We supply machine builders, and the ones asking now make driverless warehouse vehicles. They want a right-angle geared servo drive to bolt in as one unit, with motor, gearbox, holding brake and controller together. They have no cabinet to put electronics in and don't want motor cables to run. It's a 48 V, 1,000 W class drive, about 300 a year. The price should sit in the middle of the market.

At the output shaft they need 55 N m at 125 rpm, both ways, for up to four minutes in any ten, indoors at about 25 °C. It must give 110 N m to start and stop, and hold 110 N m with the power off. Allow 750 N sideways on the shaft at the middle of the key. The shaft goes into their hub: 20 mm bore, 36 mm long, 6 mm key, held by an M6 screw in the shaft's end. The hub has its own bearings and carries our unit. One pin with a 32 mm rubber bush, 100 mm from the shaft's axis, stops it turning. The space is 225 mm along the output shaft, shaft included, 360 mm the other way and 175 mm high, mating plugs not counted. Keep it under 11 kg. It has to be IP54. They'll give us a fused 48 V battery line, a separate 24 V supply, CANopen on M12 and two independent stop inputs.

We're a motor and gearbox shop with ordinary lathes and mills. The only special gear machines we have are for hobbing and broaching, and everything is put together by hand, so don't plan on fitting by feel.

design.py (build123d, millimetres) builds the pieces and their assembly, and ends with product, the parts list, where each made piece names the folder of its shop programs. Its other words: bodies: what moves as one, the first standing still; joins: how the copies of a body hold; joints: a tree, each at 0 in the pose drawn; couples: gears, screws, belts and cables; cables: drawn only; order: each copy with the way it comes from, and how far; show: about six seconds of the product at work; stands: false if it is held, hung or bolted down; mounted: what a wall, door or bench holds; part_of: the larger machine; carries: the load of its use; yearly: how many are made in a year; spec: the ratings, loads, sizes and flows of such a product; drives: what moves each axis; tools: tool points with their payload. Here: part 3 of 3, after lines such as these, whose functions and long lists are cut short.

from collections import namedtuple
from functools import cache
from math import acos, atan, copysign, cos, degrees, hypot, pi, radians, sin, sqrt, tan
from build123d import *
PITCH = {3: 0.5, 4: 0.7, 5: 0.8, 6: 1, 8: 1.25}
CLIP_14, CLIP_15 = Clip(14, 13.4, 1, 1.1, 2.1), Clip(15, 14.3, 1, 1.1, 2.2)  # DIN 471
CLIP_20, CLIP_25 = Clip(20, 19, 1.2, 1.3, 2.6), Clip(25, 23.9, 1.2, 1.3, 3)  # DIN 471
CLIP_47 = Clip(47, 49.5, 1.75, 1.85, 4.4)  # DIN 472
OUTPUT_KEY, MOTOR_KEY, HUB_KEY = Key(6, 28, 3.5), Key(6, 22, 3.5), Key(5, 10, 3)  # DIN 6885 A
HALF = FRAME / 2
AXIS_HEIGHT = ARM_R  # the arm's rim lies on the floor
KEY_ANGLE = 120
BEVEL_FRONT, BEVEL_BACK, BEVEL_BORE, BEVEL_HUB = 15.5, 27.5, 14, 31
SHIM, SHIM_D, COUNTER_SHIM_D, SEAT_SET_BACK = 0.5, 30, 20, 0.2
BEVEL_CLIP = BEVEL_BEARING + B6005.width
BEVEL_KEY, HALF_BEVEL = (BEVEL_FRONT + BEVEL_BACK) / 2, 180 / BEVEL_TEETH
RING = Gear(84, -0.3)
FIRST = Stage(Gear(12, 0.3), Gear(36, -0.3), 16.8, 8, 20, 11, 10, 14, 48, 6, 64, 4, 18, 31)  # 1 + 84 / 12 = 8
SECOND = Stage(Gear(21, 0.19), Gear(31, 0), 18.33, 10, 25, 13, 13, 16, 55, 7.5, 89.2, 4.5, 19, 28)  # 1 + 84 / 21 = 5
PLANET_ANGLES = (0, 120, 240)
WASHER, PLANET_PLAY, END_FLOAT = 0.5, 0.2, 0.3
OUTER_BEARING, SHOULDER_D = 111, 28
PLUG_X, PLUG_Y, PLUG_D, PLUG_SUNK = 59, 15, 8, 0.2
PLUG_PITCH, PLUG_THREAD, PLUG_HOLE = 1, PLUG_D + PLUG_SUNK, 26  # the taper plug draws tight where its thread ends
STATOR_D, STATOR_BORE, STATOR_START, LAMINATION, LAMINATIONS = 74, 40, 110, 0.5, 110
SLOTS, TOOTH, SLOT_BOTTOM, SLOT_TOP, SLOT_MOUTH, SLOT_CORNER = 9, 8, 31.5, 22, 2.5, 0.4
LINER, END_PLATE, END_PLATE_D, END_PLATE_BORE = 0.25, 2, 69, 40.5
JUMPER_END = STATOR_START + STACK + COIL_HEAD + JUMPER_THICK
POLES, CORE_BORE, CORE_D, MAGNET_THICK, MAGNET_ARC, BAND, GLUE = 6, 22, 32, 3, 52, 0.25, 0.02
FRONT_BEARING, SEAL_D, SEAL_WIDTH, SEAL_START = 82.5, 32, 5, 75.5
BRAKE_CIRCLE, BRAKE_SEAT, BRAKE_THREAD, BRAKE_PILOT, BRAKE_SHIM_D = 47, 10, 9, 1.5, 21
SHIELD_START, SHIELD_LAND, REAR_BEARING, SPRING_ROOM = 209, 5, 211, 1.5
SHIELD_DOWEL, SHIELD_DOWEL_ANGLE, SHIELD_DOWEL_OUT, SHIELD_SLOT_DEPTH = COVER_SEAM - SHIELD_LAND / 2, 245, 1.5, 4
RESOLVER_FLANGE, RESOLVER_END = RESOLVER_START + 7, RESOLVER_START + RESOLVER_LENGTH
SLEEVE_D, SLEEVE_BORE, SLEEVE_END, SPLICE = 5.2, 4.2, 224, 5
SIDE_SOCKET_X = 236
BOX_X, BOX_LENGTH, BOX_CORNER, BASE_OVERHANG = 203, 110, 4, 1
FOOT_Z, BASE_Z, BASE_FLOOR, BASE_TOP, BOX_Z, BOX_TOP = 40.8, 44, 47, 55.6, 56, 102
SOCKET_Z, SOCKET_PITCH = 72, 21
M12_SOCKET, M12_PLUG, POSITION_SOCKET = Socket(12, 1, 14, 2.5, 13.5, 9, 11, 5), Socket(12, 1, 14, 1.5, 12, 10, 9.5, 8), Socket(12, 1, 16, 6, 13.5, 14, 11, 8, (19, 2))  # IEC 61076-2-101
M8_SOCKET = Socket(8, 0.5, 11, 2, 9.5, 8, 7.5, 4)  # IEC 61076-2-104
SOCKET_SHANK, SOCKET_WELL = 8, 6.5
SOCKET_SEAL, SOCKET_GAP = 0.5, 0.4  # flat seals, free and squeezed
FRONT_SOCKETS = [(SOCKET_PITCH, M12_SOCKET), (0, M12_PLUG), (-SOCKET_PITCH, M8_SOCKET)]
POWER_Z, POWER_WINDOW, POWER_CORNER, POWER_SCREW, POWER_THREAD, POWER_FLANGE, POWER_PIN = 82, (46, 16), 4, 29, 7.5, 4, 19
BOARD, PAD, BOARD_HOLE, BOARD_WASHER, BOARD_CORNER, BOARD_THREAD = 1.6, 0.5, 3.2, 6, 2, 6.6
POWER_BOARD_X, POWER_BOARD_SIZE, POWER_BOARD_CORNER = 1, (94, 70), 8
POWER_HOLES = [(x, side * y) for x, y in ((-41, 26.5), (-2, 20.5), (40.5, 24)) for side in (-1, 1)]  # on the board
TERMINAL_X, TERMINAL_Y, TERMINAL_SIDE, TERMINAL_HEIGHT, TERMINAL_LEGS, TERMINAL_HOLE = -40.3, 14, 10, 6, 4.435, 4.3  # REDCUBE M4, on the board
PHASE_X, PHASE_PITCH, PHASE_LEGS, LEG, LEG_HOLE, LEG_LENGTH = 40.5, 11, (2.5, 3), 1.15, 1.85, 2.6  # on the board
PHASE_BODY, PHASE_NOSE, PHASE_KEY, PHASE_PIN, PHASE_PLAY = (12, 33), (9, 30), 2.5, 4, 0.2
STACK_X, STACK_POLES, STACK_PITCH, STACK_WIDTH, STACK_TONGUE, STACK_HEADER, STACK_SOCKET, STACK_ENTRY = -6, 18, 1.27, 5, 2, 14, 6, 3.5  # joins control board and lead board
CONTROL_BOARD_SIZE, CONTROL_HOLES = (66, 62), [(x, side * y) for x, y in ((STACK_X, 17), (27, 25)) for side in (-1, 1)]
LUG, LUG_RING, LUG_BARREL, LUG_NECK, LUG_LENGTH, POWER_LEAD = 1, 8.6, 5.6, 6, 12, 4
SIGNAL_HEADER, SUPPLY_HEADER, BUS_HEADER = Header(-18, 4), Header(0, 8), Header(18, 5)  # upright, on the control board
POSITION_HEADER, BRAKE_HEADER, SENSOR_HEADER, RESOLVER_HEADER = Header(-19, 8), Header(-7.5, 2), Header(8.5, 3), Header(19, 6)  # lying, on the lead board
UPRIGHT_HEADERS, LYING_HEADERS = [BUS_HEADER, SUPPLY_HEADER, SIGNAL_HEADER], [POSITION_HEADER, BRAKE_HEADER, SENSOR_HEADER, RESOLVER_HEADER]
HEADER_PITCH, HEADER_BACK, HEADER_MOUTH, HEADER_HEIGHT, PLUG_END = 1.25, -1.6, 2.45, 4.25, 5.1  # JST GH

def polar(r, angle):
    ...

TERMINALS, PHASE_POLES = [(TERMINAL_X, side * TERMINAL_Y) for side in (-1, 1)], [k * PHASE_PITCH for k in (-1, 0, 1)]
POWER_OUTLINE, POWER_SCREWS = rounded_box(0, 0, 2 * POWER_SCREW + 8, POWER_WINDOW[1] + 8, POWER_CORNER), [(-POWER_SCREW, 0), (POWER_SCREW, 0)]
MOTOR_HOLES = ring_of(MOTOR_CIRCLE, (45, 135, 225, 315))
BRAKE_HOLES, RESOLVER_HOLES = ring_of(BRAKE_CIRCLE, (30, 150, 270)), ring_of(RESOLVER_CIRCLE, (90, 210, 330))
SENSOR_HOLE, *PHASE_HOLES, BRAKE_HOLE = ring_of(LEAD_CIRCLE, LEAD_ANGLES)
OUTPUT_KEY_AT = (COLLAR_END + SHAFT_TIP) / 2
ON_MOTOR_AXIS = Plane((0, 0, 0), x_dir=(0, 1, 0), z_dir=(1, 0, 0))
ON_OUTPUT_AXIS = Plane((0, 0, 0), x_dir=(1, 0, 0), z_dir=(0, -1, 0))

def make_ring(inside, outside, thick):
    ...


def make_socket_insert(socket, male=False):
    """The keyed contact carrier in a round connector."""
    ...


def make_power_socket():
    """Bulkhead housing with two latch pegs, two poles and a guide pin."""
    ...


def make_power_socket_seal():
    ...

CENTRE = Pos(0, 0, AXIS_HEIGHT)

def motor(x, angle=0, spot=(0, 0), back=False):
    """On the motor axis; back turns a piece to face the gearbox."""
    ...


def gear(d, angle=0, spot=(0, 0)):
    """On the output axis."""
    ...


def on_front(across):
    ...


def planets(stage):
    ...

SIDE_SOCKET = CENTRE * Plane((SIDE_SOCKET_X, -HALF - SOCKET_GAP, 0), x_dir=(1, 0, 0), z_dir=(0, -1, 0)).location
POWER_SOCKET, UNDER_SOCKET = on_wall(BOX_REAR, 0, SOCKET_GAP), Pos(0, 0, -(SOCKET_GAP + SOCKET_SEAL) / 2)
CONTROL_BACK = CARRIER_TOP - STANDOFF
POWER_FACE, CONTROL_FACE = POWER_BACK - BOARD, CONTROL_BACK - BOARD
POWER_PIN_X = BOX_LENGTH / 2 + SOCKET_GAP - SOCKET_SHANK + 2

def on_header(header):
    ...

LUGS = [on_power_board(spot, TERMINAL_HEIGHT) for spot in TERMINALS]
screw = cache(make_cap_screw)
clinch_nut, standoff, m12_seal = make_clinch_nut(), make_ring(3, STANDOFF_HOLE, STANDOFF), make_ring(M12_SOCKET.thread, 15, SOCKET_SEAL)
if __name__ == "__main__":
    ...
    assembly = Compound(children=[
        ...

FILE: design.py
        on_front(-SOCKET_PITCH) * make_socket_insert(M8_SOCKET),  # M8 socket insert-1
        *[place * UNDER_SOCKET * m12_seal for place in (SIDE_SOCKET, on_front(SOCKET_PITCH), on_front(0))],  # M12 seal
        on_front(-SOCKET_PITCH) * UNDER_SOCKET * make_ring(M8_SOCKET.thread, M8_SOCKET.flats, SOCKET_SEAL),  # M8 seal-1
        POWER_SOCKET * make_power_socket(),  # Power socket-1
        POWER_SOCKET * UNDER_SOCKET * make_power_socket_seal(),  # Power socket seal-1
        *[POWER_SOCKET * Pos(*s, POWER_FLANGE) * screw(3, 10) for s in POWER_SCREWS],  # Power socket screw
    ])


# ---------------------------------------------------------------- the product
BLACK = "#1d2029 paint"
AL, GEAR_STEEL, SHAFT_STEEL = "aluminium 6061-T6", "case-hardening steel 16MnCr5", "alloy steel 42CrMo4"

MADE = {
    "Angle housing": (AL, BLACK), "Adapter": (AL, BLACK), "Ring barrel": (SHAFT_STEEL, BLACK), "Output flange": ("steel C45", BLACK), "Torque arm": ("mild steel S235", "zinc steel"),
    "Output shaft": (SHAFT_STEEL, "steel"), "Bearing spacer": ("free-cutting steel 11SMnPb30", "steel"), "First carrier": (SHAFT_STEEL, "steel"),
    "First sun": (GEAR_STEEL, "steel"), "Second sun": (GEAR_STEEL, "steel"), "First planet": (GEAR_STEEL, "steel"), "Second planet": (GEAR_STEEL, "steel"), "Bevel gear": (GEAR_STEEL, "steel"),
    "Bevel shaft": (SHAFT_STEEL, "steel"), "Input hub": (SHAFT_STEEL, "steel"), "Clamp ring": ("steel C45", "steel"),
    "Motor flange": (AL, BLACK), "Motor housing": ("aluminium 6063-T6", BLACK), "Lamination": ("electrical steel M400-50A", "steel"), "End plate": ("GPO-3 laminate", "#8a5a2b plastic"), "Rotor shaft": ("steel C45", "steel"),
    "Rotor core": ("free-cutting steel 11SMnPb30", "steel"), "Rear shield": (AL, "aluminium"), "Resolver clamp": ("structural steel S355", "steel"), "Rear cover": (AL, BLACK),
    "Foot gasket": ("rubber NBR", "black rubber"), "Box base": (AL, BLACK), "Box gasket": ("rubber NBR", "black rubber"), "Box cover": (AL, BLACK),
    "Board carrier": ("aluminium 5052-H32", "aluminium"), "Power board": ("FR4", "green"), "Control board": ("FR4", "green"), "Lead board": ("FR4", "green"),
}
# Threadlocker holds every screw but those of the terminals, which have captive spring washers
INSIDE_SCREWS = {
    "Flange screw": "M3x20", "Clamp screw": "M4x16", "Adapter screw": "M4x25", "Brake screw": "M4x16", "Resolver screw": "M3x10", "Rear foot screw": "M4x16",
    "Front foot screw": "M3x12", "Power board screw": "M3x8", "Terminal screw": "M4x6", "Control board screw": "M3x6", "Power socket screw": "M3x10",
    "Lead board screw": "M3x6", "Phase plug screw": "M3x8",
}
PAINTED_SCREWS = {
    "Motor screw": "ISO4762 M5x20", "Front tie screw": "ISO4762 M4x16", "Rear tie screw": "ISO4762 M4x50", "Box screw": "ISO4762 M4x55",
    "Barrel screw": "ISO10642 M4x12", "Side screw": "ISO10642 M4x8",
}
# Both rings of these bearings sit tight, so they have the larger internal play
GEAR_BEARING, MOTOR_BEARING = "sealed ball bearing 6005-2RS C3, 25 x 47 x 12", "shielded ball bearing 6204-2Z C3, 20 x 47 x 14"
BRAKE = "permanent-magnet holding brake, 4.5 N m, 24 V 12 W, air gap 0.15 to 0.4"
RESOLVER = "frameless resolver size 15, two poles, 7 V 10 kHz"
SOCKETS = {
    "M12 socket": ("M12 panel socket, 5 poles, A-coded, 60 V 4 A, IP67, with leads", M12_SOCKET, 11),
    "M12 plug": ("M12 panel plug, 8 poles, A-coded, 30 V 2 A, IP67, with leads", M12_PLUG, 11),
    "M8 socket": ("M8 panel socket, 4 poles, 30 V 4 A, IP67, with leads", M8_SOCKET, 6),
    "Position socket": ("M12 panel socket, 8 poles, A-coded, 30 V 2 A, IP67, with leads", POSITION_SOCKET, 17),
}


def bought(name, material, finish=None, **more):
    return {"bought": name, "material": material, "finish": finish or material, **more}


def thread(male, d, pitch, start, end, spot=(0, 0)):
    return {"male": male, "d": d, "pitch": pitch, "from": [*spot, start], "to": [*spot, end]}


PIECES = {
    **{name: {"folder": name.lower().replace(" ", "_"), "material": material, "finish": finish} for name, (material, finish) in MADE.items()},
    **{name: {"bought": "ISO4762 " + size} for name, size in INSIDE_SCREWS.items()},
    **{name: {"bought": size, "finish": BLACK} for name, size in PAINTED_SCREWS.items()},
    "Arm screw": {"bought": "ISO10642 M6x16", "finish": "zinc steel"},
    "Resolver nut": {"bought": "ISO10511 M8x1"}, "Clinch nut": {"bought": "CLINCH M4"}, "Standoff": {"bought": "STANDOFF M3x6"},
    "Plug screw": bought("taper screw plug DIN 906 M8 x 1", "steel", BLACK, threads=[thread(True, PLUG_D, PLUG_PITCH, 0, -PLUG_D)]),
    "Dowel": {"bought": "ISO2338 3x8"}, "Shield dowel": {"bought": "ISO2338 3x8"}, "Clamp dowel": {"bought": "ISO2338 3x12"}, "Box dowel": {"bought": "ISO2338 3x20"},
    "Flange dowel": bought("hardened and ground dowel pin ISO 8734 4 x 12", "bearing steel 100Cr6", "steel"),
    "Flange O-ring": {"bought": "ORING 62x1.5"}, "Adapter O-ring": {"bought": "ORING 53x1.5"}, "Motor O-ring": {"bought": "ORING 71x1.5"},
    "Bearing 6005 inner ring": bought(GEAR_BEARING, "steel", grams=27), "Bearing 6005 outer ring": bought(GEAR_BEARING, "steel", grams=53),
    **{f"Bearing 6201 {ring} ring": {"bought": "BEARING 6201"} for ring in ("inner", "outer")},
    "Bearing 6204 inner ring": bought(MOTOR_BEARING, "steel", grams=34), "Bearing 6204 outer ring": bought(MOTOR_BEARING, "steel", grams=72),
    "Output bearing inner ring": bought(GEAR_BEARING, "steel", grams=27), "Output bearing outer ring": bought(GEAR_BEARING, "steel", grams=51),
    "Output bearing seal": bought(GEAR_BEARING, "rubber NBR", "#b5402f rubber", grams=2),
    **{f"Circlip {c.size}": bought(f"circlip DIN {472 if c is CLIP_47 else 471} {c.size} x {c.thick}", "spring steel", "blackened steel", flexible=True) for c in (CLIP_14, CLIP_15, CLIP_20, CLIP_25, CLIP_47)},
    **{name: bought(f"parallel key DIN 6885 A {k.width} x {k.width} x {k.length}", "steel C45", "steel") for name, k in (("Output key", OUTPUT_KEY), ("Motor key", MOTOR_KEY), ("Hub key", HUB_KEY))},
    **{f"{name} pin": bought(f"hardened and ground cylindrical roller DIN 5402 {s.pin} x {s.pin_length}, 0 to -0.005", "bearing steel 100Cr6", "steel") for name, s in (("First", FIRST), ("Second", SECOND))},
    **{f"{name} needle cage": bought(f"needle roller bearing cage K {s.pin} x {s.needle} x {s.width}", "bearing steel 100Cr6", "steel", grams=2) for name, s in (("First", FIRST), ("Second", SECOND))},
    **{f"{name} washer": bought(f"hardened thrust washer DIN 988 {s.pin} x {s.washer} x {WASHER}", "spring steel", "steel") for name, s in (("First", FIRST), ("Second", SECOND))},
    "Shim": bought(f"precision shim ring {BEVEL_BORE} x {SHIM_D} x {SHIM}", "spring steel", "steel"),
    "Counter shim": bought(f"shim ring DIN 988 {BEVEL_BORE} x {COUNTER_SHIM_D} x {SHIM}", "spring steel", "steel"),
    # The brake's shims are picked alike, by a depth gauge from the housing's shoulder to the armature, before the rear shield goes on; a cranked feeler gauge then tries the gap through the shield's free slot
    "Brake shim": bought(f"shim ring DIN 988 {CLIP_15.size} x {BRAKE_SHIM_D} x {SHIM}", "spring steel", "steel"),
    "Board washer": bought(f"small washer ISO 7092 {BOARD_HOLE} x {BOARD_WASHER} x {PAD}", "steel", "zinc steel"),
    "Shaft seal": bought("radial shaft seal 20 x 32 x 5, FKM", "rubber FKM", "black rubber", grams=4),
    "Wave spring": bought("wave spring washer 26 x 31.5 for a 32 mm bearing, 120 N at 1.5 high", "spring steel", "blackened steel", flexible=True),
    # The wire is bought; the maker winds it on the stator and impregnates it
    "Winding": bought("motor stator winding of enamelled copper wire, 9 coils in star, class F, 48 V 1000 W", "copper", grams=300),
    "Slot liner": bought(f"slot liner of aramid paper {LINER}, class H", "aramid paper", "ivory plastic", grams=0.5),
    "Lead sleeve": bought(f"stiff insulating tube of glass fibre in epoxy, {SLEEVE_D} x {SLEEVE_BORE}", "glass fibre", "#c9b36a plastic", grams=0.6),
    "Temperature sensor": bought("silicon temperature sensor KTY84-130 in a shrunk cap, with leads", "glass", "black plastic"),
    "Rotor magnet": bought("motor rotor magnet, neodymium arc N38SH 38 x 32 x 55", "neodymium", "nickel", grams=19.5),
    "Magnet band": bought("glass-fibre banding tape in epoxy, 0.25 thick", "glass fibre", "#c9b36a plastic", grams=3),
    "Brake armature": bought(BRAKE, "steel", grams=100),
    "Brake body": bought(BRAKE, "steel", "zinc steel", grams=320, threads=[thread(False, 4, PITCH[4], 0, -BRAKE_THREAD, s) for s in BRAKE_HOLES]),
    "Resolver stator": bought(RESOLVER, "steel", grams=55), "Resolver rotor": bought(RESOLVER, "steel", grams=22),
    **{name: bought(kind, "brass", "nickel", grams=grams, threads=[thread(True, s.thread, s.pitch, 0, -SOCKET_SHANK)]) for name, (kind, s, grams) in SOCKETS.items()},
    **{name + " insert": bought(kind, "PA6-GF30", "black plastic") for name, (kind, _, _) in SOCKETS.items()},
    "Power socket": bought("keyed rectangular power socket, 2 poles, 60 V 70 A, IP65, with leads", "PA6-GF30", "light grey plastic", grams=40),
    **{f"{name} seal": bought(f"flat seal {SOCKET_SEAL} thick, sold with the {name.removesuffix(' socket')} socket", "rubber NBR", "black rubber") for name in ("M12", "M8", "Power socket")},
    "Terminal": bought("solder terminal REDCUBE M4, 85 A", "brass", "tin", threads=[thread(False, 4, PITCH[4], TERMINAL_HEIGHT, 0)]),
    "Straight lug": bought("straight ring lug M4 for 6 mm2", "copper", "tin"),
    "Phase header": bought("keyed blind-mate board header, 3 poles, 4 mm pins, 60 V 90 A", "PA6-GF30", "black plastic", grams=18),
    "Phase plug": bought("keyed floating panel plug, 3 poles, 60 V 90 A, with crimped clip-in contacts 5.2 across", "PA6-GF30", "black plastic", grams=24),
    **{f"Stack {half}": bought(f"floating board-to-board {half}, {STACK_POLES} poles, 50 V 1 A, 20 high when mated", "PPS-GF40", "black plastic") for half in ("header", "socket")},
    **{f"Header {h.poles}": bought(f"side-entry header JST GH, {h.poles} poles, 50 V 1 A", "PA6-GF30", "ivory plastic") for h in LYING_HEADERS},
    **{f"Upright header {h.poles}": bought(f"top-entry header JST GH, {h.poles} poles, 50 V 1 A", "PA6-GF30", "ivory plastic") for h in UPRIGHT_HEADERS},
    **{f"Lead plug {h.poles}": bought(f"keyed plug JST GH, {h.poles} poles, with crimped contacts", "PBT-GF30", "white plastic") for h in LYING_HEADERS + UPRIGHT_HEADERS},
    "Thermal pad": bought("insulating thermal pad 94 x 70 x 0.6, 3 W/mK, cut to shape", "silicone", "grey rubber", grams=8),
}


def copies(name, *numbers):
    return [f"{name}-{k}" for k in numbers or (1,)]


def each(name, count):
    return copies(name, *range(1, count + 1))


def one(*names):
    return [f"{name}-1" for name in names]


def joined(kind, host, guests):
    return [[guest, host, kind] for guest in guests]


STACKED = each("Lamination", LAMINATIONS)
LYING = {f"Header {h.poles}-1": f"Lead plug {h.poles}-1" for h in LYING_HEADERS}
UPRIGHT = {f"Upright header {h.poles}-1": f"Lead plug {h.poles}-{1 + (h is SUPPLY_HEADER)}" for h in UPRIGHT_HEADERS}
BODIES = {
    "frame": one("Angle housing"),
    "output": one("Output shaft", "Output key", "Output bearing inner ring", "Circlip 25", "Bearing spacer", "Bearing 6005 inner ring") + each("Second pin", 3) + each("Second washer", 6),
    "first carrier": one("First carrier", "Second sun") + each("First pin", 3) + each("First washer", 6),
    "bevel shaft": one("Bevel shaft", "First sun", "Bevel gear", "Shim", "Counter shim", "Circlip 14", "Hub key", "Bearing 6201 inner ring") + copies("Bearing 6005 inner ring", 2),
    "rotor": one("Rotor shaft", "Rotor core", "Magnet band", "Motor key", "Input hub", "Clamp ring", "Clamp screw", "Clamp dowel", "Bearing 6204 inner ring", "Circlip 20", "Circlip 15", "Brake armature", "Resolver rotor", "Resolver nut")
    + each("Rotor magnet", POLES) + each("Brake shim", 2) + ["Bevel gear-2", "Shim-2", "Counter shim-2", "Circlip 14-2", "Hub key-2", "Hub key-3", "Bearing 6201 inner ring-2", "Bearing 6005 inner ring-3"],
    # A needle cage rolls round its pin at about half its planet's speed, and the thrust washers float
    **{f"{stage.lower()} planet {k}": [f"{stage} planet-{k}", f"{stage} needle cage-{k}"] for stage in ("First", "Second") for k in (1, 2, 3)},
}
JOINS = [
    *joined("press", "Output shaft-1", one("Output key", "Output bearing inner ring", "Bearing 6005 inner ring") + each("Second pin", 3)),
    *joined("press", "First carrier-1", one("Second sun") + each("First pin", 3)),
    *joined("press", "Output flange-1", one("Output bearing outer ring", "Bearing 6005 outer ring")),
    *joined("press", "Ring barrel-1", each("Flange dowel", 2)),
    *joined("press", "Bevel shaft-1", one("First sun", "Hub key", "Bearing 6201 inner ring") + ["Bearing 6005 inner ring-2"]),
    *joined("press", "Angle housing-1", ["Bearing 6005 outer ring-2", "Dowel-1"]),
    *joined("press", "Input hub-1", ["Bearing 6005 inner ring-3", "Hub key-2"]),
    *joined("press", "Adapter-1", ["Bearing 6005 outer ring-3"]),
    *joined("press", "Clamp ring-1", one("Clamp dowel")),
    *joined("clamp", "Input hub-1", one("Clamp ring", "Rotor shaft")),
    *joined("press", "Rotor shaft-1", one("Rotor core", "Motor key", "Bearing 6204 inner ring") + ["Hub key-3", "Bearing 6201 inner ring-2"]),
    *joined("glue", "Rotor core-1", each("Rotor magnet", POLES)),
    *joined("glue", "Magnet band-1", each("Rotor magnet", POLES)),
    *joined("press", "Motor flange-1", one("Bearing 6204 outer ring", "Shaft seal")),
    *joined("press", "Rear shield-1", one("Shield dowel")),
    *[[a, b, "glue"] for a, b in zip(STACKED, STACKED[1:])],  # by their bonding varnish
    *joined("press", "Motor housing-1", STACKED),  # shrunk in, with retaining compound that holds when the housing is hot
    *joined("glue", "Winding-1", each("End plate", 2) + each("Slot liner", SLOTS) + each("Lead sleeve", 3) + one("Temperature sensor")),  # by the impregnating resin
    ["Lead sleeve-4", "Temperature sensor-1", "glue"],
    ["End plate-1", STACKED[0], "glue"], ["End plate-2", STACKED[-1], "glue"],
    *joined("press", "Box base-1", each("Box dowel", 2)),
    *[[f"{name} insert-1", f"{name}-1", "press"] for name in SOCKETS],
    *joined("press", "Board carrier-1", each("Clinch nut", 3) + each("Standoff", 4)),  # clinched: the sheet flows into their undercuts
    # Sealant closes the barrel's rear seat and the screw holes that break through a wall; hand tools part these joints
    *joined("glue", "Angle housing-1", one("Ring barrel") + each("Barrel screw", 4)),
    *joined("glue", "Adapter-1", one("Plug screw")),
    *joined("glue", "Box cover-1", each("Side screw", 3) + each("Power socket screw", 2)),
    *joined("solder", "Power board-1", each("Terminal", 2) + one("Phase header")),
    *joined("solder", "Control board-1", [*UPRIGHT, "Stack socket-1"]),
    *joined("solder", "Lead board-1", [*LYING, "Stack header-1"]),
    *[[plug, header, "press"] for header, plug in (LYING | UPRIGHT).items()],  # a latch holds each plug
]

OUTWARD, INWARD, REAR, FRONT, UP, DOWN = [0, -1, 0], [0, 1, 0], [1, 0, 0], [-1, 0, 0], [0, 0, 1], [0, 0, -1]


def place_of(location):
    return list(location.position)


def hinge(name, on, location, axis):
    return {"name": name, "type": "hinge", "on": on, "moves": name, "at": place_of(location), "axis": axis}


JOINTS = [
    hinge("output", "frame", gear(OUTER_BEARING), OUTWARD),
    hinge("first carrier", "frame", gear(FIRST.carrier_face), OUTWARD),
    hinge("bevel shaft", "frame", gear(BEVEL_CLIP), OUTWARD),
    hinge("rotor", "frame", motor(FRONT_BEARING), REAR),
    *[hinge(f"{name} planet {k}", on, place, OUTWARD) for name, on, stage in (("first", "first carrier", FIRST), ("second", "output", SECOND)) for k, place in enumerate(planets(stage), 1)],
]
COUPLES = [
    *[{"follows": f"second planet {k}", "drive": "output", "ratio": -RING.teeth / SECOND.planet.teeth, "between": [f"Second planet-{k}", "Ring barrel-1"]} for k in (1, 2, 3)],
    {"follows": "first carrier", "drive": "output", "ratio": 1 + RING.teeth / SECOND.sun.teeth, "between": ["Second sun-1", "Second planet-1"]},
    *[{"follows": f"first planet {k}", "drive": "first carrier", "ratio": -RING.teeth / FIRST.planet.teeth, "between": [f"First planet-{k}", "Ring barrel-1"]} for k in (1, 2, 3)],
    {"follows": "bevel shaft", "drive": "first carrier", "ratio": 1 + RING.teeth / FIRST.sun.teeth, "between": ["First sun-1", "First planet-1"]},
    {"follows": "rotor", "drive": "bevel shaft", "ratio": -1, "between": ["Bevel gear-2", "Bevel gear-1"]},
]


def put(names, way=None, travel=30):
    return {"put": names, "from": way, "travel": travel} if way else {"put": names}


def group(name, *steps):
    return {"group": name, "steps": list(steps)}


def toward(plane, angle):
    return list(plane.from_local_coords(polar(1, angle)))


def bearing(size, k=1):
    return [f"{size} inner ring-{k}", f"{size} outer ring-{k}"]


def planet_steps(stage):
    """Each planet slides into its window with its needles and between its washers; then its pin is pressed home."""
    steps = []
    for k, angle in enumerate(PLANET_ANGLES, 1):
        name, window = f"{stage.lower()} planet {k}", toward(ON_OUTPUT_AXIS, angle)
        steps += [group(name, put(copies(f"{stage} planet", k)), put(copies(f"{stage} needle cage", k), INWARD)),
                  put(copies(f"{stage} washer", k, k + 3), window), put(["@" + name], window), put(copies(f"{stage} pin", k), INWARD)]
    return steps


# Both gear rooms are filled for life, to two fifths, with synthetic fluid gear grease, NLGI 00, -40 to 140 C
# It flows back to the teeth; the O-rings, the sealant and the bearings' seals keep it in.
ORDER = [
    put(one("Angle housing")),
    put(one("Dowel"), REAR),
    group("bevel shaft", put(one("Bevel shaft")), put(one("First sun"), OUTWARD), put(bearing("Bearing 6005", 2), INWARD, 90), put(one("Shim"), INWARD, 80),
          put(one("Hub key"), toward(ON_OUTPUT_AXIS, HALF_BEVEL)), put(one("Bevel gear"), INWARD, 80), put(one("Counter shim"), INWARD, 60), put(one("Circlip 14"), INWARD, 60), put(bearing("Bearing 6201"), INWARD)),
    put(["@bevel shaft"], OUTWARD, 100),
    put(["Circlip 47-2"], OUTWARD, 40),  # then 24 g of grease go in round the mitre gear
    group("clamp", put(one("Clamp ring")), put(one("Clamp screw"), UP, 40)),
    group("input hub", put(one("Input hub")), put(["@clamp"], REAR), put(one("Clamp dowel"), OUTWARD, 15)),
    group("adapter", put(one("Adapter")), put(one("Adapter O-ring"), FRONT), put(bearing("Bearing 6005", 3), REAR, 55), put(["Circlip 47-3"], REAR, 45), put(["@input hub"], REAR, 70),
          put(["Shim-2"], FRONT), {"put": ["Hub key-2"], "path": [[0, 5, 0], [-20, 0, 0]]}, put(["Bevel gear-2"], FRONT), put(["Counter shim-2"], FRONT), put(["Circlip 14-2"], FRONT)),
    put(["@adapter"], REAR, 50),
    put(each("Adapter screw", 4), REAR, 45),
    put(one("Ring barrel"), OUTWARD),
    *[put([f"Barrel screw-{k + 1}"], toward(ON_OUTPUT_AXIS, 90 * k), 14) for k in range(4)],
    put(each("Flange dowel", 2), OUTWARD),
    group("first stage", put(one("First carrier")), put(one("Second sun"), OUTWARD), *planet_steps("First")),
    put(["@first stage"], OUTWARD, 70),  # then 15 g of grease go into the barrel
    group("output shaft", put(one("Output shaft")), *planet_steps("Second"), put(bearing("Bearing 6005"), OUTWARD, 80), put(one("Bearing spacer"), OUTWARD, 70)),
    group("output", put(one("Output flange")), put(one("Flange O-ring"), INWARD), put(one("Circlip 47"), OUTWARD), put(["@output shaft"], INWARD, 80),
          put(bearing("Output bearing") + one("Output bearing seal"), OUTWARD, 60), put(one("Circlip 25"), OUTWARD, 50)),
    put(["@output"], OUTWARD, 50),
    put(each("Flange screw", 8), OUTWARD, 40),
    group("stator", put(STACKED[:1]), *[put([sheet], REAR, 10) for sheet in STACKED[1:]], put(["End plate-1"], FRONT), put(["End plate-2"], REAR), put(each("Slot liner", SLOTS), REAR, 65),
          {"put": one("Winding"), "in_place": "wound"}, put(one("Temperature sensor"), REAR), put(each("Lead sleeve", 4), REAR)),
    group("rotor", put(one("Rotor shaft")), put(one("Rotor core"), REAR, 150), *[put([f"Rotor magnet-{k + 1}"], toward(ON_MOTOR_AXIS, 360 * k / POLES)) for k in range(POLES)],
          {"put": one("Magnet band"), "in_place": "wound"}, put(one("Brake shim"), REAR, 80), put(["Hub key-3"], INWARD)),
    group("flange and rotor", put(one("Motor flange")), put(one("Motor O-ring"), REAR), put(bearing("Bearing 6204"), REAR), put(["Circlip 47-4"], REAR), put(["@rotor"], REAR, 70),
          put(one("Circlip 20"), FRONT, 50), put(one("Shaft seal"), FRONT, 50), put(one("Motor key"), INWARD)),
    group("rear shield", put(one("Rear shield")), put(one("Shield dowel"), toward(ON_MOTOR_AXIS, SHIELD_DOWEL_ANGLE), 10), put(["Motor O-ring-2"], FRONT), put(["Motor O-ring-3"], REAR), put(one("Wave spring"), FRONT), put(bearing("Bearing 6201", 2), FRONT),
          put(one("Brake body"), FRONT), put(each("Brake screw", 3), REAR, 40)),
    group("motor", put(one("Motor housing")), put(["@stator"], FRONT, 110), put(["@flange and rotor"], FRONT, 180), put(each("Front tie screw", 4), FRONT),
          put(one("Brake armature"), REAR, 80), put(["Brake shim-2"], REAR, 60), put(one("Circlip 15"), REAR, 60), put(["@rear shield"], REAR, 70), put(one("Resolver rotor"), REAR), put(one("Resolver nut"), REAR),
          put(one("Resolver stator"), REAR), put(one("Resolver clamp"), REAR), put(each("Resolver screw", 3), REAR), put(one("Rear cover"), REAR, 50), put(each("Rear tie screw", 4), REAR, 60),
          put(one("M12 seal"), OUTWARD), put(one("Position socket", "Position socket insert"), OUTWARD)),
    put(["@motor"], REAR, 50),
    *[{"put": [f"Motor screw-{k}"], "path": [[25, 0, 0], [0, y, z]]} for k, (y, z) in enumerate(MOTOR_HOLES, 1)],
    put(one("Plug screw"), UP),  # the clamp screw is drawn tight through this hole first, once the motor is screwed on
    put(one("Foot gasket"), UP), put(one("Box base"), UP), put(each("Rear foot screw", 4) + each("Front foot screw", 2), UP), put(each("Box dowel", 2), UP),
    group("lead board", put(one("Lead board")), put([*LYING, "Stack header-1"], UP, 10)),
    put(["@lead board"], UP), put(each("Lead board screw", 2), UP), {"put": list(LYING.values()), "path": [[5, 0, 0], [0, 0, 20]]},
    put(one("Phase plug"), UP), put(each("Phase plug screw", 2), UP),  # the contacts on the three phase leads clip into it as it goes down
    put(one("Box gasket"), UP),
    group("control board", put(one("Control board")), put([*UPRIGHT, "Stack socket-1"], DOWN, 10)),
    group("power board", put(one("Power board")), put(each("Terminal", 2) + one("Phase header"), DOWN, 10)),
    group("control", put(one("Board carrier")), put(each("Clinch nut", 3), INWARD, 10), put(each("Standoff", 4), UP), put(["@control board"], DOWN), put(each("Control board screw", 4), DOWN)),
    group("controller", put(one("Box cover")), put(one("Thermal pad"), DOWN, 45), put(each("Board washer", len(POWER_HOLES)), DOWN, 45), put(["@power board"], DOWN, 45), put(each("Power board screw", len(POWER_HOLES)), DOWN, 50),
          put(one("Power socket seal"), REAR), put(one("Power socket"), REAR), put(each("Power socket screw", 2), REAR), put(each("Straight lug", 2), DOWN, 40), put(each("Terminal screw", 2), DOWN, 40),
          put(["@control"], DOWN), put(each("Side screw", 3), OUTWARD), put(copies("M12 seal", 2, 3) + one("M8 seal"), FRONT),
          *[put(one(name, name + " insert"), FRONT) for name in ("M12 socket", "M12 plug", "M8 socket")], put(list(UPRIGHT.values()), DOWN, 20)),
    put(["@controller"], UP, 40),  # no lead joins cover and base: the phase header and the stack socket mate as it slides down its dowels
    put(each("Box screw", 2), UP, 70),
    put(one("Torque arm"), OUTWARD, 50),
    put(each("Arm screw", 4), OUTWARD),
    put(one("Output key"), toward(ON_OUTPUT_AXIS, KEY_ANGLE), 15),
]


def lead(d, colour, *stations):
    """A cable through (x, y, z, direction), measured from the point where the axes meet."""
    return {"d": d, "finish": colour + " rubber", "through": [["frame", [x, y, z + AXIS_HEIGHT], list(way)] for x, y, z, way in stations]}


def entering(place, mouth, way):
    """The station at which a lead goes into a lug or plug; mouth and way are in that piece's own coordinates."""
    frame = Plane(CENTRE.inverse() * place)
    return *frame.from_local_coords(mouth), frame.from_local_coords(Vector(way)) - frame.origin


def plugged(header):
    return entering(on_header(header), (PLUG_END, 0, HEADER_HEIGHT / 2), FRONT)


SIGNAL_RISE, SIGNAL_BEND, OUTER_RISE, FRONT_BEND, FRONT_LOOP, BUS_BOW = 232.5, 8, 16.5, 9, 53.5, 8
FLAT_BEND, FLAT_FOLD = 1.25, -5
RESOLVER_LEAD = 13.5  # it leaves the stator's rear face, so that the clamp slides over it


def phase_lead(hole, pole):
    """In its sleeve past the brake and through the rear shield, then up into the phase plug."""
    y, z = hole
    x = BOX_X + POWER_BOARD_X + PHASE_X
    return (JUMPER_END + SPLICE, y, z, REAR), (x - BASE_FLOOR + z, y, z, REAR), (x, pole, BASE_FLOOR, UP)


def to_lead_board(y, header):
    """Up through the box's foot, and forward into its plug."""
    plug = plugged(header)
    return (SIGNAL_RISE, y, plug[2] - SIGNAL_BEND, UP), (SIGNAL_RISE - SIGNAL_BEND, y, plug[2], FRONT), plug


def through_shield(start, hole):
    y, z = hole
    return (start, y, z, REAR), (SIGNAL_RISE - SIGNAL_BEND, y, z, REAR), (SIGNAL_RISE, y, z + SIGNAL_BEND, UP)


def front_loop(y, header):
    """Hangs in a loop below the cover's rim, so that its plug comes well clear of the header."""
    x, plug = BOX_X - BOX_LENGTH / 2 - SOCKET_GAP + SOCKET_SHANK, plugged(header)
    return (x, y, SOCKET_Z, REAR), (x + FRONT_BEND, y, SOCKET_Z - FRONT_BEND, DOWN), ((x + FRONT_BEND + plug[0]) / 2, (y + header.y) / 2, FRONT_LOOP, REAR), plug


def bus_lead(side, lug):
    """Past the phase header, and in a bow along the board; its lug is crimped on the bench and passes the socket's window."""
    x = BOX_X + POWER_PIN_X
    return (x, side * POWER_PIN, POWER_Z, FRONT), (x - PHASE_BODY[0] - 3, side * POWER_PIN, POWER_Z, FRONT), (BOX_X, side * BUS_BOW, POWER_Z, FRONT), entering(lug, (LUG_LENGTH - 5, 0, LUG_BARREL / 2), FRONT)


def flat_cable():
    """Folded back between the control board and its carrier, so that both come out on it."""
    low, high, fold = BOX_X - CONTROL_BOARD_SIZE[0] / 2, BOX_X + POWER_BOARD_X - POWER_BOARD_SIZE[0] / 2, BOX_X + FLAT_FOLD
    under, over, top = CONTROL_BACK + 1, CONTROL_BACK + 1 + 2 * FLAT_BEND, POWER_FACE - 1
    return [(x, 0, z, way) for x, z, way in (
        (low + 1, CONTROL_FACE - 1, FRONT), (low - 2, CONTROL_BACK - BOARD / 2, UP), (low, under, REAR), (fold, under, REAR), (fold + FLAT_BEND, under + FLAT_BEND, UP), (fold, over, FRONT),
        (low, over, FRONT), (low - 4, over + 4, UP), (low - 4, top - 7, UP), (low - 8, top - 3, FRONT), (high, top - 3, FRONT), (high - 1.5, top - 1.5, UP), (high + 1, top, REAR))]


CABLES = [
    *[lead(POWER_LEAD, colour, *phase_lead(hole, pole)) for colour, hole, pole in zip(("black", "brown", "grey"), PHASE_HOLES, PHASE_POLES[::-1])],
    lead(2, "white", *through_shield(JUMPER_END + SPLICE, SENSOR_HOLE), *to_lead_board(SENSOR_HOLE[0], SENSOR_HEADER)),
    lead(2, "orange", *through_shield(SHIELD_START + BRAKE_PILOT - 6, BRAKE_HOLE), *to_lead_board(BRAKE_HOLE[0], BRAKE_HEADER)),
    lead(2.5, "green", (RESOLVER_END, RESOLVER_LEAD, 0, REAR), (RESOLVER_END + SIGNAL_BEND, RESOLVER_LEAD, SIGNAL_BEND, UP), *to_lead_board(OUTER_RISE, RESOLVER_HEADER)),
    lead(2.5, "violet", (SIDE_SOCKET_X + 2, SOCKET_SHANK - SOCKET_GAP - HALF, 0, INWARD), (RESOLVER_END - 1.5, -21, 11, UP), (RESOLVER_END - 1.5, -OUTER_RISE, 25, UP), *to_lead_board(-OUTER_RISE, POSITION_HEADER)),
    *[lead(3, colour, *front_loop(y, header)) for colour, (y, _), header in zip(("violet", "yellow", "grey"), FRONT_SOCKETS, UPRIGHT_HEADERS)],
    *[lead(POWER_LEAD, colour, *bus_lead(side, lug)) for colour, side, lug in zip(("red", "blue"), (1, -1), LUGS)],
    lead(0.3, "white", *flat_cable()),
]
RADIAL_LOAD, RATIO = 750, (1 + RING.teeth / FIRST.sun.teeth) * (1 + RING.teeth / SECOND.sun.teeth)

product = {
    "name": "Right-angle geared servo drive",
    "yearly": 300,
    "pieces": PIECES,
    "bodies": BODIES,
    "joins": JOINS,
    "joints": JOINTS,
    "couples": COUPLES,
    # The motor gives 1.7 N m at 5500 rpm, of which the gears lose a tenth; the controller limits its 7 N m peak to what the gearbox bears.
    # Hung by its arm in still air at 25 C, the drive sheds 160 W with its case at 85 C. So it gives the rated torque without a break up to 60 rpm,
    # and at full speed for half of each ten minutes (S3, 50 %); the controller cuts the current back at 130 C in the winding and 90 C on the power board.
    "drives": [{"joint": "output", "by": one("Winding", "Rotor magnet"), "rated": 61, "peak": 176, "speed": 5500 * 6 / RATIO, "brake": True}],
    "tools": [{"on": "Output shaft-1", "at": place_of(gear(OUTPUT_KEY_AT)), "payload_kg": RADIAL_LOAD / 10}],
    # Rails: 48 V, 24 A rated, 69 A at peak, fused in the vehicle, from the power socket (red and blue, 6 mm2) to the power board's terminals.
    # 12 V, 0.1 A for the gate drivers and 3.3 V for the current amplifiers, both made on the power board.
    # 24 V, 0.8 A for logic and brake, from the M12 plug (yellow) to the control board, which makes 12 V, 5 V and 3.3 V.
    # The 48 V return and the 24 V return are apart: the flat cable carries the six gate drivers' LEDs, a thermistor, and three currents and the bus voltage into 200 k inputs.
    # Stop: two isolated 24 V inputs on the M12 plug. Either one alone darkens three gate drivers and opens the brake's circuit, so that the brake closes; both are read back.
    # Motor: MOSFET bridge on the power board, 30 A rated, 48 A at stall, 83 A for seconds, by the phase plug and three 6 mm2 leads (black, brown, grey).
    # By the lead board: brake, 24 V 0.5 A through three switches (orange); resolver, 7 V 10 kHz from a power amplifier (green); winding sensor, an analogue input (white);
    # position output, line driver to the side socket (violet). CANopen: front M12 socket (violet). Input and output: M8 socket (grey).
    "cables": CABLES,
    "order": ORDER,
    "show": [{"move": {"output": 360}, "seconds": 2.5}, {"move": {"output": 180}, "seconds": 1.5}, {"move": {"output": -90}, "seconds": 2}],
    "carries": [{"on": one("Output shaft"), "newtons": RADIAL_LOAD}],
    "stands": False,
    "mounted": one("Torque arm"),  # the vehicle holds the arm by a rubber bush in its eye, and the driven hub carries the shaft
    "part_of": "driverless warehouse vehicle",
    # The load is the gearbox's rated torque, which it is built to bear; the motor gives it out of its peak, to start and to stop.
    "spec": {"grams": 10000, "volts": 48, "watts": 1000, "ip": 54, "loads": [{"joint": "output", "newton_metres": 110}]},
}
